We want a radio-controlled battery lawn mower for people with steep or awkward lawns who would rather stand and steer than push. We're a small garden brand selling through web shops, about 6,000 a year at a middle price, so cost matters but it can't feel cheap. We buy parts in and put machines together on our own benches with hand tools. No navigation and no grass bag.

It should cut at least 400 mm in one pass and drive at 1 m/s or more. It must climb and come down 25 degree banks. The lowest cut should be 60 mm or less, with at least 20 mm of adjustment above that, set by hand. It has to pass a 600 mm side gate and stand on a shelf 600 mm deep. One person lifts it, so 10 kg at most with batteries. Figure on 18 V, 130 W average draw, blades at 4,000 rpm and 45 minutes of mowing. It lives outdoors in sun, rain and wet grass. It has to take a 250 N kerb knock at the front wheels, a 150 N hand on top, and a drive wheel jammed at 5 N m.

It must run on our existing 18 V, 3 Ah (54 Wh) slide packs. They are 117 long, 76 wide and 43.5 mm deep over the rail, with a T-rail 38 mm at the neck and 48 mm at the head, and three slots for 0.8 mm contacts, 14 mm apart. The handset is already chosen: 2.4 GHz, three channels for throttle, steering and blades. Everything must stop if the signal drops or the machine tips past 30 degrees, and I want a red stop button on it. Owners should be able to change blades themselves.

**Design reasoning**

**What the bank and the battery ask for**

I allow 8.82 kg with batteries. On a 25 degree climb gravity pulls back with 8.82 × 9.81 × sin 25° = 37 N. Rolling drag, taken as a tenth of the load on the ground, adds about 8 N. At a wheel radius of 105.5 mm that is 4.7 N m, or 2.34 N m for each of two driven wheels.

Mowing for 45 minutes at 130 W takes 97.5 Wh. One pack holds 54 Wh and would last 25 minutes, so the mower carries two, 108 Wh in all.

**Three small rotors ahead of the wheels**

The 600 mm length decides the cutter layout. A single 400 mm rotor with its guard takes about 417 mm. Even with its rear edge tucked between the drive wheels, rotor and wheels take about 543 mm, which leaves too little for a 98 mm front wheel on the middle line.

Two rotors of 203 mm, staggered so their blades cannot meet, also give 400 mm. But if both rotors stay ahead of the drives and the caster turns inside the 600 mm, on the middle line it stands at most about 175 mm from the front rotor's centre, and the guard and the caster's turning circle need 196 mm. It would fit only with the caster off to one side.

Three 156 mm rotors, the middle one set 63 mm back, leave a bay for a central caster. They cut 457 mm, overlap by 5.5 mm, and clear the turning caster by about 5 mm. Blade tips run at 0.078 m × 419 rad/s = 33 m/s.

Each rotor has its own sealed 80 W brushless motor, so there are no belts to keep clear of wet grass. Three free-swinging blades hang from each disc and fold back when they hit something.

**Steering with the rear wheels**

Two driven rear wheels turn the mower by their difference in speed. A steered front axle would need another actuator. Each wheel sits directly on the shaft of a bought 60:1 worm gearmotor rated at 2.5 N m, with a 5 N m peak, against the 2.34 N m needed. At 100 rpm on the level it drives at 1.1 m/s. The worm locks itself, so the mower stands on a bank without a brake.

Each rear wheel carries about 29 N on the level. At the hub's inner face, 31 mm from the wheel's middle, that bends the 10 mm shaft with 0.9 N m. The shaft drives a sintered stainless hexagon moulded into an ASA rim. The EPDM tyre has 90 blunt spikes for grip.

Four M4 screws hold each gearbox. A 5 N m stall puts about 50 N across each, 25 mm from the pattern's centre. Steel sleeves carry the clamping force, so the sealing gasket is not crushed.

**Changing the cut without moving the wheels**

Raising the body on its wheels would mean moving both gearmotors and the caster together. Instead, all three motors sit on one carrier that slides on two 10 × 90 mm shoulder screws in 50 mm guide towers. A cranked 8 mm rod lifts it from a knob on the rear wall. The throw is 14.4 mm and the knob turns through 120 degrees, which gives 25 mm. Six notches set 51, 55, 60.5, 66.5, 72 and 76 mm.

The foremost blade tip is 188 mm ahead of the guides. With 0.14 mm of play over 50 mm, it can droop by about 0.5 mm.

The carrier is also the guard. Its wall stands 6 mm outside the tips and reaches 4 mm below the blades at every setting. It is moulded in PA6-GF30.

**A plastic body in three pieces**

The deck has roughly 0.28 m² of skin. In 1.2 mm steel that is 2.6 kg, and in 3 mm polypropylene 0.75 kg. Steel would take the mower to about 10.7 kg. A thermoformed deck would be light too, but could not carry the guide towers and screw bosses in one piece. At 6,000 a year injection moulds are justified.

The deck is impact-grade PP. The rear tub, which holds the gearmotors, is PP-GF30. The cover is ASA, for sunlight. Walls are drafted, and most holes lie along the mould's opening direction; slides or later drilling make the rest.

Lifted by its edges, the mower would bring the hands near the blades, so a handle stands on top: a 10 mm stainless rod, bent to a bridge 148 mm wide with 50 mm of room under it. Each foot sits in a flat socket of the cover, and an M5 screw from below ties it to a tower of the deck, so the cover doesn't carry the weight. A jerk of twice the weight, 173 N, bends the rod with at most 173 N × 148 mm / 4 = 6.4 N m, or 65 MPa. The handle is 37 mm ahead of the centre of gravity, so the mower hangs about 13 degrees tail down.

**The kerb's path through the nose**

The 250 N acts at the caster axle, 42 mm below the middle of the lower swivel bush. That is 10.5 N m in a 9.9 mm steel stem, or 110 MPa, well inside mild steel's yield, about 180 MPa even for soft C10C. The 4 mm arm, 14 mm wide, sees 250 N × 31 mm = 7.75 N m at the stem, or 59 MPa. Two deep ribs under the deck lead the load back to the tub.

**Power, leads and stopping**

The packs slide into two docks on the rear slope of the cover. Each feeds the board through a 30 A fuse and an ideal diode, so neither can charge the other. The stop button drops two relays: the cutters' at once, and the wheels' 0.5 s later, on its own timer, while the controller ramps the wheels down. When the cutter relay drops, it puts a 1 ohm braking resistor across their supply. A tilt sensor sits on the board, and the bought receiver has a failsafe.

Cutter leads hang with slack for the 25 mm of travel, then pass through membrane grommets and clips. Dock leads have loops, so the cover lifts far enough to pull their plugs. A foam seal closes the seam, and six 3 mm holes drain the tub.

**Bench order and service**

The tub drops onto two pegs on the deck and takes four screws from above. Drives, board, receiver and height crank follow. The loaded carrier hooks on the crank from below, and its guide screws go in from above. The cover presses over two catches and takes six screws from below, then the handle goes on with two more. Caster, wheels and blade discs follow, and the packs slide in last. Hand tools are enough, with a soldering iron to melt in the two guide inserts, provided the caster comes ready welded and the board ready soldered.

Blades change from below with one hex key, because the discs hold their nuts. Each blade has two ground edges and can be turned over.

**Check against the brief**

- Cut of 400 mm: met, 457 mm. About 39 mm beside a wall stays uncut.
- Speed of 1 m/s: met on the level at 18 V, 1.1 m/s; nearly empty packs at 15 V give about 0.9 m/s, a miss that needs a faster gearmotor of the same torque unless you allow it, which is still to be asked. Expect about 70 rpm, or 0.8 m/s, on a steep climb.
- 25 degree banks: torque suffices on paper for a straight climb, 2.34 against 2.5 N m. That spares only 2 × 0.16 N m / 0.1055 m = 3 N for the comb's drag and the weight of the parts still to be added, so the climb is to be tested; turning on the bank draws on the 5 N m peak. Grip is to be tested. Nose down, the rear tyres need a friction coefficient of about 0.9, which only spikes biting into turf can give. If they slip, it slides down with its blades running, so past 15 degrees nose down, where they need about 0.46, the controller must stop the blades and the forward drive. Steeper banks are taken tail first only, which you have yet to agree to; the rear tyres then carry as much as on the climb, and 25 degrees needs about 0.55.
- Cutting height: met, 51 to 76 mm.
- Width of 600 mm: met, 534 mm.
- Length of 600 mm: met, 524 mm, and 578 mm with the caster swung forward.
- Mass of 10 kg: met by estimate, 8.82 kg with packs and 7.92 kg without. The comb and lift switch come on top, with 1.18 kg left for them under the limit, but only about 0.6 kg before the climb exceeds the gearmotors' rated torque.
- 18 V, 4,000 rpm: met by the chosen motors.
- 45 minutes: met at 130 W with fresh packs, about 50 minutes; worn packs may fall short. At 0.15 N m each the cutters' shafts alone take 3 × 0.15 N m × 419 rad/s = 189 W, so heavy grass shortens it.
- Kerb knock: stem and arm are met for a knock from ahead. A knock from the side, which bends the arm across its 4 mm, is to be tested, as are axle, welds, bracket and deck.
- 150 N hand on the cover: to be tested.
- 5 N m jam: equal to the gearmotor's peak, with no margin; gearmotor, rim and hub are to be tested.
- Pack fit: met for the sizes you gave, with 0.3 mm play each side of the rail's neck. The latch notches, the height of the rail's lip and the order of the poles are assumed, and must be checked against one of your packs before the dock's mould is cut.
- Sun, rain and wet grass: materials suit; sealing is to be tested.
- Stops on lost signal and tilt: to be tested, as the control software is not yet written. It must also ramp its stops over 0.5 s, or the mower could rear up when backing down a bank. The wheel relay's timer leaves the stop button the same ramp; that stop is to be tested on a bank too.
- Stop button: fitted; it cuts the cutters' power at once and the wheels' after 0.5 s.
- Owner-changed blades: met.
- Handset: the receiver has three channels at 2.4 GHz; pairing is to be tested.
- Middle price: not costed.

Weak spots remain. The front lip is 101 mm high so the caster can swing under it, which lets a toe reach the guard: toe protection is missed. The guard's front needs a comb of fingers reaching down towards the turf. Their length and spacing have to be worked out with a foot-probe test at the highest cut, where the guard hangs 25 mm higher, and within the 5 mm that the turning caster leaves; the comb may drag in long grass. The tyres clear the lip by only 2 to 3 mm, so mud may rub; smaller wheels or a scraper have to be worked out. The caster wheels run on unsealed plain bores, which grit will wear; they need seals or replaceable bushes. Stopping the blades on a lift is missed: lifted level, or by the handle, the mower keeps them turning. It needs a switch on the caster's stem that drops the cutter relay when the nose leaves the ground. The stem drops only 0.65 mm before its clip lands, so a longer travel, a spring and a switch sealed against wet grass have to be worked out. The rear wheels cannot drop to work a switch, but a tail lifted alone tips the nose down, and once it is about 94 mm up the controller is to stop the blades as on a bank. Below that a hand may reach turning blades: a probe has to show whether the tail needs a sensor of its own.

You'll see the model below without the comb and the lift switch, and the controller's program, with its limits on banks, is still to be written. Please don't release it until all three are done, and tested together with the handle and the wheel relay's timer, since each one prevents an injury.

design.py (build123d, millimetres) builds the pieces and their assembly, and ends with product, the parts list, where each made piece names the folder of its shop programs. Part 1 of 3:

FILE: design.py
"""Radio-controlled battery lawn mower: two driven spiked wheels, a twin-wheel caster and three cutters."""
import functools
import math

from build123d import *


# x runs to the mower's left, y to the rear, z up; the rear axle lies over y = 0.
SIDES = (1, -1)
DRAFT = 1
FINE_DRAFT = 0.6
BORE_DRAFT = 0.5
LEAD_IN = 0.6
WALL = 3

# The seam between the grey body and the cover falls toward the nose
RAKE = 3
SEAM_Z = 168.5
SEAL_T, SEAL_GAP, SEAL_W = 3, 2, 3.5

# Deck. A plan is (front, straight half of the front, half width, y of the widest place, rear, straight half of the rear)
DECK_PLAN = (-418, 48, 265, -226, -123, 218)
DECK_ROUND = 36
DECK_DRAFT = 1.5
SKIRT_Z = 38
LIP = ((0, 101), (70, 99), (130, 87), (185, 62), (240, SKIRT_Z))
NECK_FRONT, NECK_REAR = -200, -118
RIB_T, BEAM_T, RIB_Z, SHORT_RIB_Z, KNEE_Y = 2.2, 3.4, 114, 122, -172  # ribs, and the two beams from the caster to the tub
SKIRT_RIBS = (((112, -320), (118, -420)), ((165, -320), (210, -385)), ((186, -262), (270, -262)))
LEAD_HOLES, LEAD_GROMMET, LEAD_D = [(116, -195), (0, -303), (-116, -195)], 20, 5.8  # the cutters' plugs pass these holes
LEAD_POSTS = [(x, -150, 172) for x in (90, 0, -90)]

# Cover: a wide hood in front, and a hump that rises to the ridge
COVER_WALL = 2.5
HOOD_CORNER = 35
HOOD_PLAN = (-365, 72, 213, -212, -177, 178)
HOOD_TOP_PLAN = (-328, 54, 199, -219, -208, 176)
HOOD_FULL = 0.66
HOOD_TOP = (-300, 188, 15.5)  # y, z and slope of the hood's flat
BADGE, BADGE_Y, BADGE_DEPTH = (58, 22, 8), -310, 0.6
HUMP_TOP = (-213, 211.5, 25.3)
HUMP_HALF, HUMP_FLAT, HUMP_FRONT = 162.5, 70, -260
BLEND_Y, BLEND_R = -165, 500  # ahead of this the hump's top sweeps into the hood's
SLOPE_Y, SLOPE_Z, SLOPE = -80, 261.5, 34
RIDGE_R = 12
COVER_REAR = 42.5
KEEPER_R, KEEPER_T, KEEPER_TOP = 38.5, 2.2, 175
KEEPER_MID, KEEPER_SPAN, KEEPER_END = 27, 66, 9
WINDOW_Z = (164.5, 171.5)
CATCH_R, CATCH_T, CATCH_SPAN, CATCH_SEAT, CATCH_BARB = 36.4, 1.8, 60, 153.5, 0.8
CATCH_FOOT, CATCH_SCREW_R = 2.5, 26
CATCH_SILL = WINDOW_Z[0] - CATCH_SEAT  # height of the barb's seat
HOOD_POSTS = [(s * x, y, z) for x, y, z in ((80, -332, 158), (135, -153, 194)) for s in SIDES]
HANDLE_POSTS, HANDLE_SEAT = [(s * 74, -152, 222) for s in SIDES], 237.5  # the deck's towers under the handle, and the height of its feet
HANDLE_D, HANDLE_RISE, HANDLE_BEND, HANDLE_THREAD = 10, 58, 20, 14
STOP_AT, STOP_HOLE = (-125, 92), 16.5  # the stop button, on the rear slope
REAR_POSTS = [(s * 52, 17, 176) for s in SIDES]

# Tub
TUB_HALF, TUB_CORNER = 162, 6
TUB_REAR, TUB_FLOOR = 42, 68
PEG_X, PEG_Y, PEG_D, PEG_TOP, PEG_PLAY = 112, -105, 13, 77, 0.3  # the deck's two pegs, on which the tub is lowered
LEDGE_HALF, LEDGE_Y, LEDGE_SEAT = 150, -141, 165.2  # the tub's ledge, which lies on the deck
TUB_SCREWS = [(s * x, -131) for x in (40, 109) for s in SIDES]
FLOOR_RIBS, DRAINS = (-82, -44), [(s * 135, y) for y in (-100, -61, 28) for s in SIDES]  # two drains in each bay
SWITCH_X, SWITCH_Z, SWITCH_D = 82, 135, 16

# Rear wheels
AXLE_Z, WHEEL_X = 105, 211.5
TYRE_W, TREAD_R, RIM_R, BEAD_R = 88, 94.5, 81.5, 78
SPIKES, SPIKE_H, TYRE_TURN = 18, 11, 8
SPIKE_ROWS = ((0, 0, 17), (12.5, 0.5, 17), (-12.5, 0.5, 17), (22.8, 0, 13), (-22.8, 0, 13))  # lean, stagger, width of the foot
SPIKE_FOOT, SPIKE_TIP = 17, 6
RIM_FACE, RIM_BACK, RIM_WALL = 37, -42, 2.5
DISH_R, DISH_FLOOR = 66, 9
TRIM_Z, TRIM_T, TRIM_R, TRIM_WAIST, TRIM_TIP, TRIM_TURN = 23.5, 2.2, 65, 25, 12, 95
TRIM_LEG_R, TRIM_LEG_W, TRIM_LEG_T, TRIM_BARB = 36, 8, 2, 0.7
TRIM_HOOK = DISH_FLOOR - WALL - 0.2
HUB_Z, HUB_AF, HUB_BOSS_R, HUB_LIP_R, HUB_LIP = (-31, -5), 18, 12.7, 8, 2
SHAFT_D, SHAFT_FLAT = 10, 3.5  # the gearmotor's 10 h7 shaft
HUB_PLAY, HUB_LEAD_IN = 0.05, (0.35, 0.2)  # a side; width and depth

# Worm gearmotors
PAD_X, GASKET_T, GASKET_SET = 157, 3, 2.48
SLEEVE_D, SLEEVE_L, SLEEVE_HOLE, SEAT_D = 6, 6, 6.2, 12.6  # the sleeves limit the squeeze of the gasket
GEARBOX_X = PAD_X - GASKET_SET
GEARBOX = (46, 60, 40)
GEARBOX_SHIFT, NOSE_D, NOSE_L = -8, 22, 10
GEARBOX_HOLES = [(u, v) for u in (-14, 14) for v in (-28, 14)]
CAN_D, CAN_L, CAN_SHIFT = 38, 57, -10

# Caster
CASTER_R, CASTER_W, CASTER_X, CASTER_Y = 49, 26, 35, -362
CASTER_RIM_R, CASTER_RING, CASTER_FACE, CASTER_HUB = 38.5, (36, 40), 10, 12
PETALS, PETAL_ROOT, PETAL_W, PETAL_TURN = 6, 15, 19, -7
CASTER_AXLE_D, CASTER_THREAD, CASTER_END = 8, 6, 57.5
SWIVEL_Y = -387
STEM_D, STEM_FOOT, STEM_HEAD, STEM_TOP = 10, 80, (18, 4), 136
ARM_T, ARM_W, ARM_EYE = 4, 14, 11
SOCKET_Z, BUSH = (87, 129), (12, 18, 10)  # bush: outside, flange, length
BRACKET_Z, BRACKET_BOSS, BRACKET_REACH = 108, 10, 17  # the screws bite this far up the bosses
BRACKET_X, BRACKET_Y = 58, (-385, -320)  # outside the tyres, where a straight driver passes
BRACKET_HOLES = [(s * BRACKET_X, y) for y in BRACKET_Y for s in SIDES]

# Cutters: heights hold for the lowest cut, and the crank has raised them by CUT_SET
SWATH, CUT_Z, CUT_TRAVEL, CUT_SET, ROTOR_R = 457, 51, 25, 25, 78
OUTER_Y, MIDDLE_Y = -272, -209
ROTORS = [(SWATH / 2 - ROTOR_R, OUTER_Y), (0, MIDDLE_Y), (ROTOR_R - SWATH / 2, OUTER_Y)]
BLADES, PIVOT_R = 3, 52
BLADE_W, BLADE_T, BLADE_TAIL, BLADE_TIP, BLADE_HOLE, BEVEL = 18, 0.8, 9.5, 25.5, 6.3, 25
SHOULDER_D, SHOULDER_L, WASHER4_T = 6, 1.2, 0.8
BLADE_DROP = SHOULDER_L + WASHER4_T
DISC_R, DISC_Z, NUT_POCKET, NUT_GRIP = 62, CUT_Z + BLADE_DROP, 7.1, 6.7
FLANGE_D, FLANGE_T, FLANGE_PCD, SPIGOT_D, SPIGOT_L = 38, 6, 28, 14, 2.4
CUTTER_HUB_D, CUTTER_HUB_H = 18, 10
MOTOR_Z, MOTOR_D, MOTOR_L, MOTOR_PILOT, MOTOR_PCD = 72, 58, 44, 22, 44
MOTOR_SHAFT, MOTOR_JOURNAL, KEY_W, KEYWAY_DEPTH = 8, 12, 2, 1  # a DIN 6885 key, 2 x 2
MOTOR_TURNS, MOTOR_LEAD = (75, -90, 105), (MOTOR_D / 2 + 6, 0, 32)  # which way each lead leaves, and where

# The carrier is the blades' guard too: a pan that rises with them, and always reaches below them
GUARD_R, GUARD_WALL, GUARD_WAIST, GUARD_EDGE = ROTOR_R + 6, 2.4, 30, CUT_Z - 4
PAN_Z, PAN_T, PAN_RIB_Z, SPINE_HALF = MOTOR_Z - WALL, 2, 85, 33
VENT_R, VENT_SPAN, PAN_DRAIN = (31, 37), 60, (0, -262, 6)
# It slides on two ISO 7379 shoulder screws, and may run OVERRUN past the highest and lowest cut
GUIDE_X, GUIDE_Y, OVERRUN = 40, -162, 0.5
GUIDES = [(s * GUIDE_X, GUIDE_Y) for s in SIDES]
GUIDE_D, GUIDE_L, GUIDE_BORE, GUIDE_BOSS = 10, 90, 10.1, 95.5
INSERT_D, INSERT_L = 9.6, 12.7  # the hole of an M8 heat-set insert, which is 10.1 over its knurl
TOWER_Z = (GUIDE_BOSS + CUT_TRAVEL + OVERRUN, PAN_Z + INSERT_L + GUIDE_L - OVERRUN)

# Height crank: a rod from the knob on the rear wall to a slot in the carrier
CRANK_Z, CRANK_D, CRANK_BORE, CRANK_SWING, HEIGHTS = 114, 8, 8.2, 60, 6
CRANK_THROW = CUT_TRAVEL / 2 / math.sin(math.radians(CRANK_SWING))
CRANK_BEND, CRANK_BEND_R, CRANK_KNEE_Y, CRANK_TIP_Y = 36, 12, -124, -171
YOKE_Z, YOKE_T = CRANK_Z - CUT_TRAVEL / 2, 4
KNOB_Y, KNOB_R, KNOB_L, KNOB_RIM, KNOB_PULL, FIN_T, FIN_DROP = 47, 28, 32, 22, 4, 3.4, 3
CROWN_R, NOTCH_W, TICK_R = (21, 24.5), 3.2, 31
SPRING_D, SPRING_WIRE, SPRING_SEAT, SPRING_L = 12, 1, 12.5, 16
CRANK_THREAD = 11
CRANK_END = SPRING_SEAT + SPRING_L  # behind KNOB_Y, as are the cross pins
PIN_D, PIN_L, CRANK_PINS = 3, 14, (7, -12.2)  # one drives the knob, the other bears on a washer inside the wall

# Packs and docks, on the rear slope: v runs down the slope, w out of it
PACK_X, PACK_HALF, PACK_V, PACK_W, PACK_BAND = 54, 38, (-8, 109), (16, 48.5), 25
LATCH_V = (37, 64)
DOCK_HALF, DOCK_V, DOCK_H, DOCK_WALL, DOCK_DRAFT = 36, (-6, 101), PACK_W[0], 2.5, 3
RAIL_V, RAIL_NECK, RAIL_HEAD, RAIL_PLAY, RAIL_FLARE = 34, 19, 24, 0.3, (3, 10)
TOOTH_V, TOOTH = (47, 55), 2.5
DOCK_SCREWS = [(s * 30.3, v) for v in (33, 84) for s in SIDES]
DOCK_HOLE_D, TAB_GROMMET = 4, 10
BLADE_X, CONTACT_V, CONTACT_W, CONTACT_T, CONTACT_ARM = (-14, 0, 14), 21, 5, 0.8, 5  # plus, thermistor and minus
CONTACT_X = [u - CONTACT_ARM for u in BLADE_X]

# Electronics
BOARD, BOARD_AT, BOARD_T = (190, 110), (0, -51, 80), 1.6
BOARD_HOLES = [(s * u, v) for u, v in ((90, -50), (66, -1), (90, 50)) for s in SIDES] + [(0, -50), (0, 50)]
# A plug is (length, width, height, poles, pitch, hole); J1 to J11 are (plug, place on the board, angle)
XT60, JST_VH2, JST_VH4 = (15.8, 8.2, 25, 2, 7.2, 4.5), (7.9, 8.5, 16.5, 2, 3.96, 1.7), (15.8, 8.5, 16.5, 4, 3.96, 1.7)
JST_XH2, JST_XH3, JST_XH5 = (7.4, 5.8, 10, 2, 2.5, 1), (9.9, 5.8, 10, 3, 2.5, 0.95), (14.9, 5.8, 10, 5, 2.5, 0.95)
PACK_PLUGS = [(XT60, (80, v), 90) for v in (38, 14)]
DRIVE_PLUGS = [(JST_VH2, (s * 88, -27), 90 * s) for s in SIDES]
CUTTER_PLUGS = [(JST_VH4, (-77, v), 180) for v in (37, 26, 15)]
SWITCH_PLUGS = [(JST_XH2, (u, -50), 0) for u in (-15, -28)]
RECEIVER_PLUG, THERMISTOR_PLUG = (JST_XH5, (18, -50), 0), (JST_XH3, (23, 2), 0)
PLUGS = PACK_PLUGS + DRIVE_PLUGS + CUTTER_PLUGS + SWITCH_PLUGS + [RECEIVER_PLUG, THERMISTOR_PLUG]
RECEIVER, RECEIVER_AT, RECEIVER_LUG = (35, 22, 13), (0, 20, 81), 22.5

UP = (Align.CENTER, Align.CENTER, Align.MIN)
DOWN = (Align.CENTER, Align.CENTER, Align.MAX)


def tan(degrees):
    return math.tan(math.radians(degrees))


def polar(r, degrees):
    return r * math.cos(math.radians(degrees)), r * math.sin(math.radians(degrees))


def seam_z(y):
    return SEAM_Z + y * tan(RAKE)


def height_on(line, y):
    return line[1] + (y - line[0]) * tan(line[2])


def seam(lift=0):
    return Plane((0, 0, SEAM_Z + lift), (1, 0, 0), (0, *polar(1, 90 + RAKE)))


def slope(x=0, lift=0):
    return Plane((x, SLOPE_Y, SLOPE_Z), (1, 0, 0), (0, *polar(1, 90 - SLOPE))).offset(lift)


def lean(z):
    """How far the tub's walls stand in at height z."""
    return (SEAM_Z - z) * tan(DRAFT)


def on_front_wall(x, z):
    return Plane((x, NECK_REAR + lean(z), z), (1, 0, 0), (0, *polar(1, DRAFT)))


def on_rear_wall(x, z):
    return Plane((x, TUB_REAR - lean(z), z), (1, 0, 0), (0, *polar(1, -DRAFT)))


def level(wall):
    """A place on a drafted wall, turned level, as a slide of the mould meets it."""
    return Plane(wall.origin, z_dir=(wall.z_dir.X, wall.z_dir.Y, 0)).location


def dial():
    """On the crank's axis, at the knob's seat: x up, z to the rear."""
    return Plane((0, KNOB_Y, CRANK_Z), (0, 0, 1), (0, 1, 0))


def on_axle(side, x, y=0, z=AXLE_Z):
    return Plane((side * x, y, z), (0, 0, -side), (side, 0, 0))


def post(d, height, draft=DRAFT, mode=Mode.ADD):
    """A drafted boss or cored hole, d across at its root; a negative height hangs down."""
    tip = d / 2 - abs(height) * tan(draft)
    if height > 0:
        Cone(d / 2, tip, height, align=UP, mode=mode)
    else:
        Cone(tip, d / 2, -height, align=DOWN, mode=mode)


def rib(a, b, root, tip, thick=RIB_T, draft=FINE_DRAFT):
    """A drafted rib from a to b in plan; root and tip are its heights at the two ends."""
    side = (Vector(*b) - Vector(*a)).normalized().cross(Vector(0, 0, 1))
    ends = []
    for p, z0, z1 in zip((a, b), root, tip):
        thin = thick / 2 - abs(z1 - z0) * tan(draft)
        ends.append(Wire.make_polygon([Vector(*p, z) + side * w for z, w in ((z0, thick / 2), (z1, thin), (z1, -thin), (z0, -thick / 2))]))
    return Solid.make_loft(ends, ruled=True)


def inset(plan, by):
    front, flat, half, widest, rear, rear_flat = plan
    return front + by, flat, half - by, widest, rear - by, rear_flat


def outline(plan, height, full=0.552):
    """A plan as a closed wire, lifted to height(y); full = 0.552 gives elliptic corners."""
    front, flat, half, widest, rear, rear_flat = plan
    at = lambda x, y: Vector(x, y, height(y))
    corner = lambda a, c, b, k: Edge.make_bezier(a, a + (c - a) * k, b + (c - b) * k, b)
    return Wire([
        Edge.make_line(at(-flat, front), at(flat, front)),
        corner(at(flat, front), at(half, front), at(half, widest), full),
        corner(at(half, widest), at(half, rear), at(rear_flat, rear), 0.552),
        Edge.make_line(at(rear_flat, rear), at(-rear_flat, rear)),
        corner(at(-rear_flat, rear), at(-half, rear), at(-half, widest), 0.552),
        corner(at(-half, widest), at(-half, front), at(-flat, front), full)])


def sector(r0, r1, span):
    """A piece of a ring, symmetric about +x."""
    a, b = -span / 2, span / 2
    return Face(Wire([
        Edge.make_three_point_arc(polar(r1, a), (r1, 0), polar(r1, b)), Edge.make_line(polar(r1, b), polar(r0, b)),
        Edge.make_three_point_arc(polar(r0, b), (r0, 0), polar(r0, a)), Edge.make_line(polar(r0, a), polar(r1, a))]))


def hood_corner(side, z):
    return Location((side * HOOD_PLAN[5], HOOD_PLAN[3], z), (0, 0, 90 - side * (90 - KEEPER_MID)))


# ---------------------------------------------------------------- deck

@functools.cache
def deck_body(wall):
    """The deck's skin, or what lies wall inside it, down to below the skirt's edge."""
    rounding = []
    for angle in range(4, 85, 10):
        across, up = polar(DECK_ROUND - wall, angle)
        drop = wall + polar(DECK_ROUND - wall, 84)[1] - up
        rounding.append((DECK_ROUND - across, drop))
    below = 150 + wall
    skirt = [(rounding[0][0] - (below - rounding[0][1]) * tan(DECK_DRAFT), below), rounding[0]]
    section = lambda by, drop: outline(inset(DECK_PLAN, by), lambda y: seam_z(y) - drop)
    with BuildPart() as neck:
        with BuildSketch(Plane.XY.offset(SEAM_Z)) as top:
            with Locations((0, (NECK_FRONT + NECK_REAR) / 2)):
                RectangleRounded(2 * (TUB_HALF - wall), NECK_REAR - NECK_FRONT - 2 * wall, 4 - wall)
        extrude(top.sketch, -SEAM_Z + 25 - wall, taper=-DRAFT)
        split(bisect_by=seam(-wall), keep=Keep.BOTTOM)
    with BuildPart() as body:
        add(Solid.make_loft([section(*s) for s in skirt], ruled=True))
        add(Solid.make_loft([section(*s) for s in rounding]))
        add(neck.part)
    return body.part


@functools.cache
def below_skirt():
    """All that lies under the skirt's edge and its raised front lip."""
    reach = DECK_PLAN[2] + 60
    with BuildPart() as room:
        with BuildSketch(Plane.XZ.offset(-DECK_PLAN[3])):
            with BuildLine():
                Spline([(-x, z) for x, z in LIP[:0:-1]] + list(LIP))
                Line(LIP[-1], (-LIP[-1][0], SKIRT_Z))
            make_face()
        extrude(amount=250)
        with Locations((0, DECK_PLAN[3], SKIRT_Z)):
            Box(2 * reach, 500, 80, align=DOWN)
    return room.part


def peg_d(z):
    return PEG_D - 2 * (z - SKIRT_Z) * tan(DRAFT)


def beam_x(y):
    """A beam runs from the caster's rear screw to the wall in front of a peg."""
    return BRACKET_X + (PEG_X - BRACKET_X) * (y - BRACKET_Y[1]) / (NECK_REAR - BRACKET_Y[1])


def deck_ribs():
    """Each is (from, to, its lower edge at both ends, thickness)."""
    cross, wall, side = BRACKET_Y[1], NECK_REAR + 2, DECK_PLAN[2] + 5
    corner, knee, deep, short = (BRACKET_X, cross), (beam_x(KNEE_Y), KNEE_Y), (RIB_Z, RIB_Z), (SHORT_RIB_Z, SHORT_RIB_Z)
    left = [((BRACKET_X, DECK_PLAN[0]), corner, deep, BEAM_T), (corner, knee, deep, BEAM_T), (knee, (beam_x(wall), wall), (RIB_Z, SKIRT_Z + 2), BEAM_T),
            (corner, (side, cross), deep, RIB_T), (knee, (side, KNEE_Y), deep, RIB_T), ((GUIDE_X, cross), (GUIDE_X, wall), short, RIB_T)]
    left += [((GUIDE_X, y), (beam_x(y), y), short, RIB_T) for y in (GUIDE_Y, (GUIDE_Y + cross) / 2)]
    left += [(a, b, deep if a[1] == cross else (seam_z(a[1]) - 8, RIB_Z - 8), RIB_T) for a, b in SKIRT_RIBS]
    return [((s * a[0], a[1]), (s * b[0], b[1]), *rest) for a, b, *rest in left for s in SIDES] + [((-BRACKET_X, cross), corner, short, RIB_T)]


def make_deck():
    under = lambda y: seam_z(y) - WALL / 2
    low, high = TOWER_Z
    with BuildPart() as hanging:
        for x, y in BRACKET_HOLES:
            with Locations((x, y, under(y))):
                post(BRACKET_BOSS + 0.5, BRACKET_Z + WALL - under(y), FINE_DRAFT)
        for x, y in TUB_SCREWS:
            with Locations((x, y, under(y))):
                post(9.5, -15)
        with Locations(*[(x, y, under(y)) for x, y in GUIDES]):
            post(18, low - under(GUIDE_Y), FINE_DRAFT)
        for a, b, edge, thick in deck_ribs():
            add(rib(a, b, (under(a[1]), under(b[1])), edge, thick, 0.55))
        add(deck_body(WALL / 2), mode=Mode.INTERSECT)
    with BuildPart() as deck:
        add(deck_body(0))
        add(deck_body(WALL), mode=Mode.SUBTRACT)
        add(below_skirt(), mode=Mode.SUBTRACT)
        add(hanging.part)
        # The carrier's guides: one is round, the other a short slot
        with Locations(*[(x, y, under(y)) for x, y in GUIDES]):
            post(18, high - under(GUIDE_Y), FINE_DRAFT)
        with Locations((*GUIDES[0], low)):
            Cylinder(GUIDE_BORE / 2, high - low, align=UP, mode=Mode.SUBTRACT)
        with BuildSketch(Plane.XY.offset(low)) as slot:
            with Locations(GUIDES[1]):
                SlotOverall(GUIDE_D + 1.5, GUIDE_BORE + 0.1)
        extrude(slot.sketch, high - low, taper=-BORE_DRAFT, mode=Mode.SUBTRACT)
        # Towers for the screws of the cover and the handle
        for x, y, z in HOOD_POSTS + HANDLE_POSTS:
            with Locations((x, y, under(y))):
                post(17.5, z + 2 - under(y))
            with Locations((x, y, z)):
                post(9.4, 2, -20, Mode.SUBTRACT)
            with Locations((x, y, z - WALL)):
                Cone(6.3, 5.6, 65, align=DOWN, mode=Mode.SUBTRACT)
                Cylinder(2.6, WALL, align=UP, mode=Mode.SUBTRACT)
        # The cutters' leads: holes for their grommets, bosses for their clips
        with Locations(*[(x, y, under(y)) for x, y in LEAD_HOLES]):
            Cylinder(LEAD_GROMMET / 2, 2 * WALL, mode=Mode.SUBTRACT)
        for x, y, z in LEAD_POSTS:
            with Locations((x, y, z)):
                post(7.6, under(y) - z, -DRAFT)
                post(3, -12, BORE_DRAFT, Mode.SUBTRACT)
        for x, y in BRACKET_HOLES:
            with Locations((x, y, BRACKET_Z + WALL)):
                post(5, BRACKET_REACH, BORE_DRAFT, Mode.SUBTRACT)
                post(3.7, seam_z(y) - 2 * WALL - BRACKET_Z, BORE_DRAFT, Mode.SUBTRACT)
        # Seats, slots and screw bosses of the cover's catches
        with BuildSketch() as pad:
            add(sector(CATCH_R - 4.5, CATCH_R + 4.5, CATCH_SPAN + 10))
        with BuildSketch() as slot:
            add(sector(CATCH_R - 0.2, KEEPER_R + CATCH_BARB + 0.4, CATCH_SPAN + 1))
        for s in SIDES:
            extrude(hood_corner(s, CATCH_SEAT) * pad.sketch, 3.2, dir=(0, 0, 1))
            extrude(hood_corner(s, CATCH_SEAT) * slot.sketch, 10, dir=(0, 0, 1), mode=Mode.SUBTRACT)
            with Locations(hood_corner(s, CATCH_SEAT) * Pos(CATCH_SCREW_R, 0)):
                post(7.8, 14.5)
                post(3, 12, BORE_DRAFT, Mode.SUBTRACT)
        # For the tub: two pegs on webs, four screw holes, and the way of the height crank
        for s in SIDES:
            add(rib((s * PEG_X, NECK_REAR + 1), (s * PEG_X, PEG_Y), (SKIRT_Z, SKIRT_Z), (TUB_FLOOR - 2, TUB_FLOOR - 2), 4))
        with Locations(*[(s * PEG_X, PEG_Y, SKIRT_Z) for s in SIDES]):
            post(PEG_D, PEG_TOP - 1 - SKIRT_Z)
            with Locations((0, 0, PEG_TOP - 1 - SKIRT_Z)):
                post(peg_d(PEG_TOP - 1), 1, 45)
            post(PEG_D - 2 * WALL, PEG_TOP - WALL - SKIRT_Z, DRAFT, Mode.SUBTRACT)
        with Locations(*[(x, y, seam_z(y) + 0.2) for x, y in TUB_SCREWS]):
            post(3.5, -14, BORE_DRAFT, Mode.SUBTRACT)
        with Locations(level(on_front_wall(0, CRANK_Z))):
            Cylinder(CRANK_D / 2 + 1, 8, mode=Mode.SUBTRACT)
    return deck.part


# ---------------------------------------------------------------- cover

@functools.cache
def hood_body(wall):
    sections = []
    for angle in range(0, 89, 11):
        across, up = polar(1, angle)
        plan = [top + (base - top) * across for base, top in zip(inset(HOOD_PLAN, wall), HOOD_TOP_PLAN)]
        foot, crown = lambda y: seam_z(y) - 2 - wall / 4, lambda y: height_on(HOOD_TOP, y) - wall * math.hypot(1, tan(HOOD_TOP[2]))
        sections.append(outline(plan, lambda y: foot(y) + (crown(y) - foot(y)) * up, HOOD_FULL))
    return Solid.make_loft(sections)


@functools.cache
def hump_body(wall):
    arches = []
    for step in range(0, 351, 35):
        y = HUMP_FRONT + 2 * wall + step
        foot, half = seam_z(y) - 5, HUMP_HALF - wall
        top = height_on(HUMP_TOP, y) + max(0, BLEND_Y - y) ** 2 / (2 * BLEND_R) - wall * math.hypot(1, tan(HUMP_TOP[2]))
        with BuildLine(Plane.XZ.offset(-y)) as arch:
            EllipticalCenterArc((HUMP_FLAT, foot), half - HUMP_FLAT, top - foot, start_angle=0, arc_size=90)
            Line((HUMP_FLAT, top), (-HUMP_FLAT, top))
            EllipticalCenterArc((-HUMP_FLAT, foot), half - HUMP_FLAT, top - foot, start_angle=90, arc_size=90)
            Line((-half, foot), (half, foot))
        arches.append(Wire(arch.edges()))
    with BuildPart() as hump:
        add(Solid.make_loft(arches))
        split(bisect_by=slope(0, -wall), keep=Keep.BOTTOM)
        rear = hump.faces().sort_by(Axis(slope().origin, slope().z_dir))[-1]
        fillet(rear.edges().sort_by(Axis.Z)[1:], RIDGE_R - wall)
        split(bisect_by=Plane((0, COVER_REAR - wall, seam_z(COVER_REAR)), z_dir=(0, *polar(1, 3))), keep=Keep.BOTTOM)
    return hump.part


def keeper(side):
    """The loop at the hood's rear corner."""
    base = seam_z(HOOD_PLAN[3]) - 3
    with BuildPart() as loop:
        with BuildSketch(Plane.XY.offset(base)) as plan:
            add(sector(HOOD_CORNER - 2.2, KEEPER_R + KEEPER_T + 0.2, KEEPER_SPAN + 2 * KEEPER_END))
        extrude(plan.sketch, KEEPER_TOP - base, taper=FINE_DRAFT)
        with BuildSketch(Plane.XY.offset(base)) as slot:
            add(sector(HOOD_CORNER - 6, KEEPER_R - 0.1, KEEPER_SPAN))
        extrude(slot.sketch, KEEPER_TOP - base, taper=-FINE_DRAFT, mode=Mode.SUBTRACT)
    return hood_corner(side, 0) * loop.part


def keeper_window(side):
    """The window through the loop, drawn out sideways."""
    ends = [polar(KEEPER_R, KEEPER_MID + s * (KEEPER_SPAN / 2 - 4))[1] + HOOD_PLAN[3] for s in (-1, 1)]
    with BuildPart() as window:
        with Locations((side * (HOOD_PLAN[5] + 40), sum(ends) / 2, WINDOW_Z[0])):
            Box(80, ends[1] - ends[0], WINDOW_Z[1] - WINDOW_Z[0], align=UP)
        with Locations((side * HOOD_PLAN[5], HOOD_PLAN[3], WINDOW_Z[0])):
            Cylinder(KEEPER_R - 0.8, 20, mode=Mode.SUBTRACT)
    return window.part


def slope_holes():
    """Place and size of the holes square to the slope: the grommets of the contacts' tabs, the docks' screws, the stop button."""
    docks = [slope(s * PACK_X).location for s in SIDES]
    return ([(dock * Pos(u - CONTACT_ARM, CONTACT_V), TAB_GROMMET) for dock in docks for u in CONTACT_X]
            + [(dock * Pos(u, v), DOCK_HOLE_D) for dock in docks for u, v in DOCK_SCREWS] + [(slope().location * Pos(*STOP_AT), STOP_HOLE)])


def make_cover():
    with BuildPart() as cover:
        add(hood_body(0))
        add(hump_body(0))
        for s in SIDES:
            add(keeper(s))
            add(keeper_window(s), mode=Mode.SUBTRACT)
        add(hood_body(COVER_WALL), mode=Mode.SUBTRACT)
        add(hump_body(COVER_WALL), mode=Mode.SUBTRACT)
        split(bisect_by=seam(SEAL_GAP), keep=Keep.TOP)
        # Screw bosses
        for posts, body in ((HOOD_POSTS[:2], hood_body), (HOOD_POSTS[2:] + HANDLE_POSTS + REAR_POSTS, hump_body)):
            with BuildPart() as bosses:
                with Locations(*posts):
                    post(8.2, 30, -BORE_DRAFT)
                    post(3.5, 30, BORE_DRAFT, Mode.SUBTRACT)
                add(body(COVER_WALL / 2), mode=Mode.INTERSECT)
        # Flat sockets for the handle's feet; their screws pass through to the deck's towers
        with BuildPart() as cups:
            with Locations(*[(x, y, HANDLE_SEAT - WALL) for x, y, _ in HANDLE_POSTS]):
                post(HANDLE_D + 6, 20, -DRAFT)
            add(hump_body(COVER_WALL / 2), mode=Mode.INTERSECT)
        with Locations(*[(x, y, HANDLE_SEAT) for x, y, _ in HANDLE_POSTS]):
            post(HANDLE_D + 0.6, 20, -DRAFT, Mode.SUBTRACT)
        with Locations(*HANDLE_POSTS):
            Cylinder(2.7, 20, align=UP, mode=Mode.SUBTRACT)
        for place, d in slope_holes():
            with Locations(place):
                Cylinder(d / 2, 2 * COVER_WALL + 1, mode=Mode.SUBTRACT)
        # Sunk field for the maker's badge
        with BuildSketch(Plane((0, BADGE_Y, height_on(HOOD_TOP, BADGE_Y)), (1, 0, 0), (0, *polar(1, 90 + HOOD_TOP[2]))).offset(-BADGE_DEPTH)) as badge:
            RectangleRounded(*BADGE)
        extrude(badge.sketch, 1, taper=-30, mode=Mode.SUBTRACT)
    return cover.part


def make_catch():
    """Screwed under the deck. The hood's corner springs over its barb, and the foam seal holds the loop up against the barb's square seat."""
    sill, top, out, foot = CATCH_SILL, KEEPER_TOP - CATCH_SEAT - 0.5, CATCH_R + CATCH_T, -CATCH_FOOT
    with BuildPart() as catch:
        with BuildSketch(Plane.XZ.rotated((0, 0, -CATCH_SPAN / 2))) as blade:
            Polygon((CATCH_SCREW_R - 6, foot), (out - 0.15, foot), (out, sill), (out - 0.4, top), (CATCH_R + 0.25, top), (CATCH_R, 0), (CATCH_SCREW_R - 6, 0), align=None)
        revolve(blade.sketch, Axis.Z, CATCH_SPAN)
        with BuildSketch(Plane.XZ.rotated((0, 0, 10 - CATCH_SPAN / 2))) as barb:
            Polygon((out - 1, sill), (KEEPER_R + CATCH_BARB, sill), (KEEPER_R + CATCH_BARB, sill + 1), (out - 0.4, sill + 6), (out - 1, sill + 6), align=None)
        revolve(barb.sketch, Axis.Z, CATCH_SPAN - 20)
        with Locations((CATCH_SCREW_R, 0, 0)):
            Cylinder(1.95, CATCH_FOOT, align=DOWN, mode=Mode.SUBTRACT)
    return catch.part


def seal_edge(by):
    """The cover's outline on the seam, by inside it."""
    with BuildSketch() as edge:
        add(Face(outline(inset(HOOD_PLAN, by), lambda y: 0, HOOD_FULL)))
        with Locations((0, (COVER_REAR + HUMP_FRONT) / 2)):
            RectangleRounded(2 * (HUMP_HALF - by), COVER_REAR - HUMP_FRONT - 2 * by, 6)
    return edge.sketch


def make_seal():
    with BuildPart() as seal:
        with BuildSketch() as ring:
            add(seal_edge(0.2))
            add(seal_edge(0.2 + SEAL_W), mode=Mode.SUBTRACT)
        extrude(ring.sketch, SEAL_T)
    return seal.part


def make_handle():
    """A bent rod, about the middle between its feet. Both ends are tapped."""
    x = HANDLE_POSTS[0][0]
    with BuildPart() as handle:
        with BuildLine(Plane.XZ) as path:
            FilletPolyline((-x, 0), (-x, HANDLE_RISE), (x, HANDLE_RISE), (x, 0), radius=HANDLE_BEND)
        with BuildSketch() as section:
            with Locations((-x, 0)):
                Circle(HANDLE_D / 2)
        sweep(section.sketch, path.line)
        chamfer(handle.edges().group_by(Axis.Z)[0], 0.5)
        with Locations((-x, 0, 0), (x, 0, 0)):
            Cylinder(2.5, HANDLE_THREAD, align=UP, mode=Mode.SUBTRACT)
            Cylinder(2.1, HANDLE_THREAD + 2, align=UP, mode=Mode.SUBTRACT)
    return handle.part


# ---------------------------------------------------------------- tub

@functools.cache
def tub_body(wall):
    floor = TUB_FLOOR + wall
    with BuildPart() as body:
        with BuildSketch(Plane.XY.offset(floor)) as plan:
            with Locations((0, (TUB_REAR + NECK_REAR) / 2)):
                Rectangle(2 * (TUB_HALF - wall - lean(floor)), TUB_REAR - NECK_REAR - 2 * (wall + lean(floor)))
            fillet(plan.vertices(), TUB_CORNER - wall - lean(floor))
        extrude(plan.sketch, 125, taper=-DRAFT)
        fillet(body.edges().group_by(Axis.Z)[0], 6 - wall)
    return body.part


def gearbox_holes(side):
    return [on_axle(side, GEARBOX_X + SLEEVE_L) * Pos(u, v) for u, v in GEARBOX_HOLES]


def peg_socket(side, wall=0):
    """The room for one of the deck's pegs, with a wall round it: round on the left, a short slot on the right."""
    d = peg_d(TUB_FLOOR) + PEG_PLAY + 2 * wall
    with BuildPart() as room:
        with BuildSketch(Plane.XY.offset(TUB_FLOOR)) as mouth:
            with Locations((side * PEG_X, PEG_Y)):
                Circle(d / 2) if side > 0 else SlotOverall(d + 2, d)
        extrude(mouth.sketch, PEG_TOP + 1.5 + wall - TUB_FLOOR, taper=DRAFT)
    return room.part


def make_tub():
    floor = TUB_FLOOR + WALL / 2
    front = NECK_REAR + lean(floor) + WALL / 2
    half = TUB_HALF - lean(floor) - WALL / 2
    with BuildPart() as inside:
        for y in FLOOR_RIBS:
            add(rib((-half + 2, y), (half - 2, y), (floor, floor), (floor + 6, floor + 6)))
        for s in SIDES:
            add(peg_socket(s, 2.6))
            add(rib((s * PEG_X, front - 2), (s * PEG_X, PEG_Y), (floor, floor), (150, PEG_TOP + 3), 2.8, 0.55))
        # Pads for the gearmotors; the gasket takes up their draft
        for s in SIDES:
            with BuildSketch(Plane.XY.offset(floor)) as pad:
                with Locations((s * (PAD_X + 5 - (AXLE_Z - floor) * tan(BORE_DRAFT)), GEARBOX_SHIFT)):
                    Rectangle(10, GEARBOX[1] + 5)
            extrude(pad.sketch, AXLE_Z + GEARBOX[0] / 2 + 2 - floor, taper=BORE_DRAFT)
        add(tub_body(WALL / 2), mode=Mode.INTERSECT)
    with BuildPart() as tub:
        add(tub_body(0))
        split(bisect_by=seam(), keep=Keep.BOTTOM)
        add(tub_body(WALL), mode=Mode.SUBTRACT)
        add(inside.part)
        for s in SIDES:
            add(peg_socket(s), mode=Mode.SUBTRACT)
        # The ledge covers the joint with the deck, and is screwed down on it
        with BuildSketch(seam()) as ledge:
            with Locations((0, LEDGE_Y)):
                RectangleRounded(2 * LEDGE_HALF, NECK_REAR + WALL - 0.4 - LEDGE_Y, 2, align=(Align.CENTER, Align.MIN))
        extrude(ledge.sketch, WALL, taper=2 * RAKE)
        with Locations(*[(x, y, LEDGE_SEAT) for x, y in TUB_SCREWS]):
            post(10, -2, -DRAFT)
            Cylinder(2.4, 5, align=DOWN, mode=Mode.SUBTRACT)
        # The height crank's rear bearing, a crown with a notch for each height, and ticks that grow with it
        stand = KNOB_Y - TUB_REAR + 2.5
        notches = [CRANK_SWING * (1 - 2 * k / (HEIGHTS - 1)) for k in range(HEIGHTS)]
        with BuildSketch(dial()) as crown:
            add(sector(*CROWN_R, 2 * CRANK_SWING + 24))
            Circle(CRANK_BORE / 2 + WALL)
        extrude(crown.sketch, -stand, taper=-DRAFT)
        for k, angle in enumerate(notches):
            with Locations(dial().location * Rot(0, 0, angle) * Pos(sum(CROWN_R) / 2, 0)):
                Box(6, NOTCH_W, FIN_DROP + 0.5, align=DOWN, mode=Mode.SUBTRACT)
            with Locations(Plane(on_rear_wall(0, CRANK_Z).origin, (0, *polar(1, 90 - DRAFT)), on_rear_wall(0, 0).z_dir).location * Rot(0, 0, angle) * Pos(TICK_R, 0)):
                Box(3 + 1.5 * k, 1.5, 1.2, align=(Align.MIN, Align.CENTER, Align.CENTER), mode=Mode.SUBTRACT)
        with Locations(dial().location):
            Cylinder(CRANK_BORE / 2, KNOB_Y - NECK_REAR + 5, align=DOWN, mode=Mode.SUBTRACT)
        # Wells for the cover's rear screws
        for x, y, z in REAR_POSTS:
            with Locations((x, y, floor)):
                post(20, z + 2 - floor)
            with Locations((x, y, z)):
                post(9.4, 2, -20, Mode.SUBTRACT)
            with Locations((x, y, TUB_FLOOR)):
                post(14.6, z - WALL - TUB_FLOOR, DRAFT, Mode.SUBTRACT)
                Cylinder(2.6, z, align=UP, mode=Mode.SUBTRACT)
        # Bosses for the board and the receiver
        for x, y, z in [(u + BOARD_AT[0], v + BOARD_AT[1], BOARD_AT[2]) for u, v in BOARD_HOLES] + [(s * RECEIVER_LUG, *RECEIVER_AT[1:]) for s in SIDES]:
            with Locations((x, y, z)):
                post(6.5, floor - z, -DRAFT)
                post(2.5, floor + 0.5 - z, BORE_DRAFT, Mode.SUBTRACT)
        for s in SIDES:
            with Locations(on_axle(s, PAD_X).location):
                Cylinder(NOSE_D / 2 + 0.15, 12, mode=Mode.SUBTRACT)
            with Locations(*gearbox_holes(s)):
                Cylinder(SLEEVE_HOLE / 2, 8, mode=Mode.SUBTRACT)
                Cylinder(SEAT_D / 2, 3, align=UP, mode=Mode.SUBTRACT)
        with Locations(level(on_rear_wall(SWITCH_X, SWITCH_Z))):
            Cylinder(SWITCH_D / 2 + 0.15, 8, mode=Mode.SUBTRACT)
        # The tub drains and breathes through its floor, well to the side of the board
        with Locations(*[(x, y, TUB_FLOOR) for x, y in DRAINS]):
            Cylinder(1.5, WALL, align=UP, mode=Mode.SUBTRACT)
    return tub.part


def make_motor_gasket():
    with BuildPart() as gasket:
        with BuildSketch() as sheet:
            with Locations((0, GEARBOX_SHIFT)):
                RectangleRounded(GEARBOX[0], GEARBOX[1], 5)
            Circle(NOSE_D / 2 + 0.5, mode=Mode.SUBTRACT)
            with Locations(*GEARBOX_HOLES):
                Circle(SLEEVE_HOLE / 2, mode=Mode.SUBTRACT)
        extrude(sheet.sketch, GASKET_T)
    return gasket.part


# ---------------------------------------------------------------- rear wheels

def rim_radius(z):
    return RIM_R + (RIM_FACE - z) * tan(FINE_DRAFT)


def make_tyre():
    edge = math.sqrt(TREAD_R ** 2 - (TYRE_W / 2) ** 2)
    with BuildPart() as tyre:
        with BuildSketch(Plane.XZ) as section:
            with BuildLine():
                ThreePointArc((edge, TYRE_W / 2), (TREAD_R, 0), (edge, -TYRE_W / 2))
                Polyline((edge, -TYRE_W / 2), (rim_radius(-TYRE_W / 2) + 0.03, -TYRE_W / 2), (RIM_R + 0.03, RIM_FACE), (BEAD_R, RIM_FACE), (BEAD_R + 0.5, TYRE_W / 2), (edge, TYRE_W / 2))
            make_face()
        revolve(section.sketch, Axis.Z)
        for tilt, stagger, width in SPIKE_ROWS:
            with BuildPart(mode=Mode.PRIVATE) as spike:
                Wedge(SPIKE_FOOT + 1, SPIKE_H + 1.2, width + 1, (SPIKE_FOOT + 1 - SPIKE_TIP) / 2, (width + 1 - SPIKE_TIP) / 2, (SPIKE_FOOT + 1 + SPIKE_TIP) / 2, (width + 1 + SPIKE_TIP) / 2, align=(Align.CENTER, Align.MAX, Align.CENTER))
            with PolarLocations(0, SPIKES, stagger * 360 / SPIKES):
                add(Rot(0, -tilt, 0) * Pos(TREAD_R + SPIKE_H, 0, 0) * Rot(0, 0, -90) * spike.part)
    return tyre.part


def hub_blank():
    low, high = HUB_Z
    with BuildPart() as blank:
        with BuildSketch(Plane.XY.offset(low)) as hexagon:
            RegularPolygon(HUB_AF / 2, 6, major_radius=False)
            fillet(hexagon.vertices(), 1.5)
        extrude(hexagon.sketch, high - low)
    return blank.part


def shaft_section(play):
    with BuildSketch() as section:
        Circle(SHAFT_D / 2 + play)
        with Locations((SHAFT_FLAT + play, 0)):
            Rectangle(5, 20, align=(Align.MIN, Align.CENTER), mode=Mode.SUBTRACT)
    return section.sketch


def make_wheel_hub():
    with BuildPart() as hub:
        add(hub_blank())
        extrude(Pos(0, 0, HUB_Z[0]) * shaft_section(HUB_PLAY), HUB_Z[1] - HUB_Z[0], mode=Mode.SUBTRACT)
        for z, inward in zip(HUB_Z, SIDES):
            extrude(Pos(0, 0, z) * shaft_section(HUB_PLAY + HUB_LEAD_IN[0]), inward * HUB_LEAD_IN[1], taper=45, mode=Mode.SUBTRACT)
    return hub.part


def make_rim():
    under, dish_foot = DISH_FLOOR - WALL, DISH_R - (RIM_FACE - DISH_FLOOR) * tan(DRAFT)
    low, high = HUB_Z[0] - HUB_LIP, HUB_Z[1] + HUB_LIP
    with BuildPart() as dish:
        with Locations((0, 0, under + WALL / 2)):
            Cylinder(DISH_R + 0.8, RIM_FACE, align=UP)
        fillet(dish.edges().group_by(Axis.Z)[0], 5)
    with BuildPart() as rim:
        with PolarLocations(0, 6, 30):
            add(rib((HUB_BOSS_R - 1.5, 0), (RIM_R - 1, 0), (RIM_FACE - 1, RIM_FACE - 1), (HUB_Z[0] + 2, HUB_Z[0] + 2), 2.6))
        add(dish.part, mode=Mode.SUBTRACT)
        with BuildSketch(Plane.XZ) as section:
            Polygon((HUB_LIP_R, low), (HUB_BOSS_R - 0.45, low), (HUB_BOSS_R, under), (dish_foot + RIM_WALL, under), (DISH_R + RIM_WALL, RIM_FACE - RIM_WALL),
                    (RIM_R - RIM_WALL, RIM_FACE - RIM_WALL), (rim_radius(RIM_BACK) - RIM_WALL, RIM_BACK), (rim_radius(RIM_BACK), RIM_BACK), (RIM_R, RIM_FACE),
                    (DISH_R, RIM_FACE), (dish_foot, DISH_FLOOR), (HUB_BOSS_R, DISH_FLOOR), (HUB_BOSS_R - 0.2, TRIM_Z - TRIM_T), (10.2, TRIM_Z - TRIM_T),
                    (9.8, high), (HUB_LIP_R, high), align=None)
            fillet(section.vertices().sort_by_distance((dish_foot, DISH_FLOOR))[0], 4)
            fillet(section.vertices().sort_by_distance((dish_foot + RIM_WALL, under))[0], 6)
        revolve(section.sketch, Axis.Z)
        add(hub_blank(), mode=Mode.SUBTRACT)
        # Windows for the trim's legs
        with Locations((0, 0, under)):
            with PolarLocations(TRIM_LEG_R - 1.9, 3):
                Box(4, TRIM_LEG_W + 0.6, WALL, align=UP, mode=Mode.SUBTRACT)
    return rim.part


def make_trim():
    back, hook = TRIM_Z - TRIM_T, TRIM_HOOK
    tip = math.degrees(math.asin(TRIM_TIP / 2 / TRIM_R))
    with BuildPart() as trim:
        with BuildSketch(Plane.XY.offset(back)) as star:
            with BuildLine():
                for arm in (0, 120, 240):
                    ThreePointArc(polar(TRIM_R, arm - tip), polar(TRIM_R, arm), polar(TRIM_R, arm + tip))
                    ThreePointArc(polar(TRIM_R, arm + tip), polar(TRIM_WAIST, arm + 60), polar(TRIM_R, arm + 120 - tip))
            make_face()
        extrude(star.sketch, TRIM_T)
        chamfer(trim.edges().group_by(Axis.Z)[-1], 0.8)
        with BuildPart(mode=Mode.PRIVATE) as leg:
            with BuildSketch(Plane.XZ) as side:
                inner = TRIM_LEG_R - TRIM_LEG_T
                Polygon((inner, back), (inner + 0.35, hook - 3.5), (TRIM_LEG_R - 0.5, hook - 3.5), (TRIM_LEG_R + 0.1 + TRIM_BARB, hook - 0.6),
                        (TRIM_LEG_R + 0.1 + TRIM_BARB, hook), (TRIM_LEG_R, hook), (TRIM_LEG_R, back), align=None)
            extrude(side.sketch, TRIM_LEG_W / 2, both=True)
            add(rib((inner - 1, 0), (TRIM_LEG_R + 2, 0), (back, back), (0, 0), TRIM_LEG_W), mode=Mode.INTERSECT)
        with PolarLocations(0, 3):
            add(leg.part)
    return trim.part


# ---------------------------------------------------------------- caster

def make_caster_tyre():
    half = CASTER_W / 2
    with BuildPart() as tyre:
        with BuildSketch(Plane.XZ) as section:
            bore, ring = CASTER_RIM_R + 0.03, CASTER_RING[1] + 0.1
            Polygon((bore, 2 - half), (ring, 2 - half), (ring, -half), (CASTER_R, -half), (CASTER_R, half), (ring, half), (ring, half - 2), (bore, half - 2), align=None)
            fillet(section.vertices().group_by(Axis.X)[-1], 6.5)
        revolve(section.sketch, Axis.Z)
    return tyre.part


def make_caster_shell():
    """Half of a caster wheel's body; two meet in the middle of the tyre."""
    ring, flange, bore = CASTER_W / 2 - 0.3, CASTER_W / 2 - 2, CASTER_AXLE_D / 2 + 0.125
    with BuildPart() as shell:
        with BuildSketch(Plane.XZ) as section:
            Polygon((bore + CASTER_HUB * tan(FINE_DRAFT), 0), (6.8, 0), (7, CASTER_FACE - WALL), (CASTER_RING[0] - 0.2, CASTER_FACE - WALL), (CASTER_RING[0], 0), (CASTER_RIM_R - 0.12, 0), (CASTER_RIM_R, flange),
                    (CASTER_RING[1], flange), (CASTER_RING[1], ring), (CASTER_RING[0], ring), (CASTER_RING[0] - 0.3, CASTER_FACE), (8, CASTER_FACE), (7, CASTER_HUB), (bore, CASTER_HUB), align=None)
        revolve(section.sketch, Axis.Z)
        with BuildSketch(Plane.XY.offset(CASTER_FACE)) as petals:
            with PolarLocations(CASTER_RING[0], PETALS):
                Ellipse(CASTER_RING[0] - PETAL_ROOT, PETAL_W / 2)
            Circle(CASTER_RING[0] - 0.8, mode=Mode.INTERSECT)
        extrude(petals.sketch, -1.3, mode=Mode.SUBTRACT)
    return shell.part


CLIP_X = CASTER_X - CASTER_HUB - 0.9
SHOULDER_X = CASTER_X + CASTER_HUB + 0.5


def make_caster_axle():
    r, thread = CASTER_AXLE_D / 2, CASTER_THREAD / 2
    with BuildPart() as axle:
        with BuildSketch(Plane.XZ) as section:
            Polygon((0, 0), (r, 0), (r, CLIP_X), (3, CLIP_X), (3, CLIP_X + 0.8), (r, CLIP_X + 0.8), (r, SHOULDER_X - 0.3), (r - 0.3, SHOULDER_X), (thread, SHOULDER_X),
                    (thread, CASTER_END - 0.6), (thread - 0.6, CASTER_END), (0, CASTER_END), align=None)
        revolve(section.sketch, Axis.Z)
        mirror(about=Plane.XY)
    return axle.part


def arm_corners():
    """Outline of the caster's arm about the axle: x to the rear, y up; with the corners' radii."""
    ahead, high = SWIVEL_Y - CASTER_Y, STEM_FOOT - CASTER_R
    return [(ARM_EYE, -ARM_EYE, 9), (ARM_EYE, 5, 9), (ahead + ARM_W / 2, high, 0), (ahead - ARM_W / 2, high, 0), (ahead - ARM_W / 2, high - 9, 9), (-6, -ARM_EYE, 9)]


def make_caster_arm():
    with BuildPart() as arm:
        with BuildSketch() as plate:
            Polygon(*[c[:2] for c in arm_corners()], align=None)
            for x, y, r in arm_corners():
                if r:
                    fillet(plate.vertices().sort_by_distance((x, y))[0], r)
            Circle(CASTER_AXLE_D / 2 + 0.1, mode=Mode.SUBTRACT)
        extrude(plate.sketch, ARM_T)
    return arm.part


STEM_GROOVE = SOCKET_Z[1] + 1.6 - STEM_FOOT


def make_caster_stem():
    r, top = STEM_D / 2 - 0.05, STEM_TOP - STEM_FOOT
    with BuildPart() as stem:
        with BuildSketch(Plane.XZ) as section:
            Polygon((0, 0), (STEM_HEAD[0] / 2, 0), (STEM_HEAD[0] / 2, STEM_HEAD[1]), (r, STEM_HEAD[1]), (r, STEM_GROOVE), (4, STEM_GROOVE), (4, STEM_GROOVE + 1.1),
                    (r, STEM_GROOVE + 1.1), (r, top - 0.8), (r - 0.8, top), (0, top), align=None)
        revolve(section.sketch, Axis.Z)
    return stem.part


def make_caster_bracket():
    low, high = SOCKET_Z
    top, holes = BRACKET_Z + WALL, [(x, y - SWIVEL_Y) for x, y in BRACKET_HOLES]
    with BuildPart() as bracket:
        with BuildSketch(Plane.XY.offset(BRACKET_Z)) as plate:
            (x, front), _, (_, rear), _ = holes
            Polygon((x + 8, front - 13), (x + 8, rear + 8), (x - 6, rear + 8), (0, 24), (6 - x, rear + 8), (-x - 8, rear + 8), (-x - 8, front - 13), align=None)
            fillet(plate.vertices(), 6)
        extrude(plate.sketch, WALL)
        with Locations((0, 0, BRACKET_Z)):
            post(19, low - BRACKET_Z, FINE_DRAFT)
            post(19, high - BRACKET_Z, FINE_DRAFT)
        # A rib over and under the plate runs to each screw
        for hole in holes:
            end = tuple(Vector(hole) - Vector(hole).normalized() * 9)[:2]
            add(rib((0, 0), end, (top - 1, top - 1), (high + 1, top + 1), WALL))
            add(rib((0, 0), end, (BRACKET_Z + 1, BRACKET_Z + 1), (BRACKET_Z - 12, BRACKET_Z - 1), WALL))
        with Locations((0, 0, high)):
            Cylinder(12, 2, align=UP, mode=Mode.SUBTRACT)
        with Locations((0, 0, low)):
            Cylinder(BUSH[0] / 2, high - low, align=UP, mode=Mode.SUBTRACT)
        # Collars find the ends of the deck's bosses
        with Locations(*[(x, y, top) for x, y in holes]):
            post(BRACKET_BOSS + 4.6, 2)
            post(BRACKET_BOSS + 0.2, 2, -15, Mode.SUBTRACT)
            Cylinder(2.4, WALL, align=DOWN, mode=Mode.SUBTRACT)
    return bracket.part


# ---------------------------------------------------------------- cutters

def guard_body(wall):
    """The room in which the blades run, with a wall round it and over it."""
    top = PAN_Z + PAN_T * wall / GUARD_WALL
    with BuildPart() as body:
        with BuildSketch(Plane.XY.offset(top)) as plan:
            with Locations(*ROTORS):
                Circle(GUARD_R + wall)
            fillet([v for v in plan.vertices() if 50 < abs(v.X) < 100], GUARD_WAIST + GUARD_WALL - wall)
        extrude(plan.sketch, GUARD_EDGE - top)
        draft(body.faces().filter_by(GeomType.CYLINDER), Plane.XY.offset(top), DRAFT)
    return body.part


def motor_places():
    return [Location((x, y, MOTOR_Z), (0, 0, turn)) for (x, y), turn in zip(ROTORS, MOTOR_TURNS)]


def yoke_slot(depth):
    """The slot in which the crank's pin runs, drawn out to the rear."""
    with BuildPart() as slot:
        with BuildSketch(Plane.XZ.offset(YOKE_T / 2 - GUIDE_Y)) as mouth:
            with Locations((0.72 * CRANK_THROW, YOKE_Z)):
                SlotCenterToCenter(0.75 * CRANK_THROW, CRANK_BORE)
        extrude(mouth.sketch, -depth)
    return slot.part

def make_carrier():
    """The motors stand free on top of the pan; the ribs of the discs draw air down past them through the vents."""
    root, (_, middle) = (PAN_Z + 1, PAN_Z + 1), ROTORS[1]
    with BuildPart() as carrier:
        add(guard_body(GUARD_WALL))
        with Locations(*[(x, y, PAN_Z + 1) for x, y in ROTORS]):
            post(MOTOR_D - 2, MOTOR_Z - PAN_Z - 1, 30)
        # Ribs from the guides to the front, and on both sides of each outer motor
        for s, outer in zip(SIDES, ROTORS[::2]):
            add(rib((s * GUIDE_X, GUIDE_Y), (s * GUIDE_X, middle - 73), root, (GUIDE_BOSS - 1, PAN_RIB_Z - 6), 2.6))
            along = (Vector(outer) - Vector(ROTORS[1])).normalized()
            for side in SIDES:
                beside = Vector(outer) + Vector(-along.Y, along.X) * side * SPINE_HALF
                start, end = beside - along * ((beside.X - s * GUIDE_X) / along.X), beside + along * 76
                add(rib(tuple(start)[:2], tuple(end)[:2], root, (PAN_RIB_Z + 2, PAN_RIB_Z - 9)))
            add(rib((s * GUIDE_X, GUIDE_Y), (s * 84, middle - 0.6), root, (GUIDE_BOSS - 1, PAN_RIB_Z - 1)))
            with Locations(Location((*outer, PAN_Z), (0, 0, math.degrees(math.atan2(along.Y, along.X)))), Location((0, middle, PAN_Z), (0, 0, 90 * s))):
                with PolarLocations(0, 2):
                    add(extrude(sector(*VENT_R, VENT_SPAN), WALL, dir=(0, 0, 1), mode=Mode.PRIVATE), mode=Mode.SUBTRACT)
        # Bosses for the guide pins, and between them the yoke
        add(rib(*GUIDES, root, (GUIDE_BOSS - 4, GUIDE_BOSS - 4), 2.6))
        with Locations(*[(x, y, PAN_Z + 1) for x, y in GUIDES]):
            post(18, GUIDE_BOSS - PAN_Z - 1, FINE_DRAFT)
        with BuildSketch(Plane.XY.offset(PAN_Z + 1)) as yoke:
            with Locations((0.72 * CRANK_THROW, GUIDE_Y)):
                RectangleRounded(31, YOKE_T + 0.4, 1.5)
        extrude(yoke.sketch, YOKE_Z + 9.5 - PAN_Z - 1, taper=FINE_DRAFT)
        add(yoke_slot(YOKE_T + 1), mode=Mode.SUBTRACT)
        add(guard_body(0), mode=Mode.SUBTRACT)
        with Locations(*[(x, y, PAN_Z) for x, y in GUIDES]):
            Cylinder(INSERT_D / 2, INSERT_L, align=UP, mode=Mode.SUBTRACT)
            with Locations((0, 0, INSERT_L)):
                Cylinder(GUIDE_D / 2 + 0.03, GUIDE_BOSS, align=UP, mode=Mode.SUBTRACT)
        with Locations(*[(x, y, GUIDE_BOSS) for x, y in GUIDES]):
            post(GUIDE_D + 0.06 + 2 * LEAD_IN, -2 * LEAD_IN, 45, Mode.SUBTRACT)
        with Locations(*motor_places()):
            Cylinder(MOTOR_PILOT / 2 + 0.1, WALL, align=DOWN, mode=Mode.SUBTRACT)
            with PolarLocations(MOTOR_PCD / 2, 3):
                Cylinder(2.25, WALL, align=DOWN, mode=Mode.SUBTRACT)
        with Locations((*PAN_DRAIN[:2], PAN_Z)):
            Cylinder(PAN_DRAIN[2] / 2, PAN_T, align=UP, mode=Mode.SUBTRACT)
    return carrier.part


def crank_corners():
    """The rod's middle line about the knob's seat, from the pin's tip to the rear end: (throw, length)."""
    knee = CRANK_KNEE_Y - KNOB_Y - CRANK_BEND_R * tan(CRANK_BEND / 2)
    return [(CRANK_THROW, CRANK_TIP_Y - KNOB_Y), (CRANK_THROW, knee - CRANK_THROW / tan(CRANK_BEND)), (0, knee), (0, CRANK_END)]


def make_crank():
    with BuildPart() as crank:
        with BuildLine(Plane.YZ) as path:
            FilletPolyline(*crank_corners(), radius=CRANK_BEND_R)
        with BuildSketch(Plane.XY.offset(CRANK_END)) as section:
            Circle(CRANK_D / 2)
        sweep(section.sketch, path.line)
        chamfer(crank.edges().group_by(Axis.Z)[0] + crank.edges().group_by(Axis.Z)[-1], 0.5)
        with Locations((0, 0, CRANK_END)):
            Cylinder(2.5, CRANK_THREAD, align=DOWN, mode=Mode.SUBTRACT)
            Cylinder(2.1, CRANK_THREAD + 2, align=DOWN, mode=Mode.SUBTRACT)
        with Locations(*[(0, 0, z) for z in CRANK_PINS]):
            Cylinder(PIN_D / 2, 2 * CRANK_D, rotation=(90, 0, 0), mode=Mode.SUBTRACT)
    return crank.part


def make_knob():
    """Pulled back against its spring to be turned. Its fin points at the ticks, and drops into a notch of the tub's crown."""
    back, step, bore = KNOB_L - 2.5, CRANK_END - KNOB_PULL, CRANK_BORE / 2
    with BuildPart() as knob:
        with BuildSketch(Plane.XZ) as section:
            Polygon((0, 0), (7.5, 0), (7.7, SPRING_SEAT - 2.5), (9, SPRING_SEAT - 2.5), (9.2, step - 2.5), (10.8, step - 2.5), (10.9, back), (KNOB_R - 3, back),
                    (KNOB_R - 2.7, KNOB_RIM), (KNOB_R, KNOB_RIM), (KNOB_R - 0.3, KNOB_L - 1), (KNOB_R - 1.3, KNOB_L), (0, KNOB_L), align=None)
        revolve(section.sketch, Axis.Z)
        with Locations((0, 0, KNOB_RIM)):
            with PolarLocations(KNOB_R - 0.3, 18):
                post(3.4, KNOB_L - 1.5 - KNOB_RIM, 2)
        with BuildSketch(Plane.XY.offset(back)) as fin:
            with Locations((6, 0)):
                Rectangle(KNOB_R - 7.5, FIN_T, align=(Align.MIN, Align.CENTER))
        extrude(fin.sketch, -back - FIN_DROP, taper=FINE_DRAFT)
        post(20, -FIN_DROP, -10, Mode.SUBTRACT)
        # Bore, spring pocket, room for the end washer, and the slot of the cross pin
        with BuildSketch(Plane.XZ) as inside:
            Polygon((0, 0), (bore + LEAD_IN, 0), (bore + SPRING_SEAT * tan(BORE_DRAFT), LEAD_IN), (bore, SPRING_SEAT), (SPRING_D / 2 + 0.4, SPRING_SEAT), (SPRING_D / 2 + 0.6, step), (8.2, step), (8.4, KNOB_L), (0, KNOB_L), align=None)
        revolve(inside.sketch, Axis.Z, mode=Mode.SUBTRACT)
        with BuildSketch() as slot:
            Rectangle(PIN_D + 0.3, 20)
        extrude(slot.sketch, CRANK_PINS[0] + PIN_D / 2 + 1, taper=FINE_DRAFT, mode=Mode.SUBTRACT)
    return knob.part
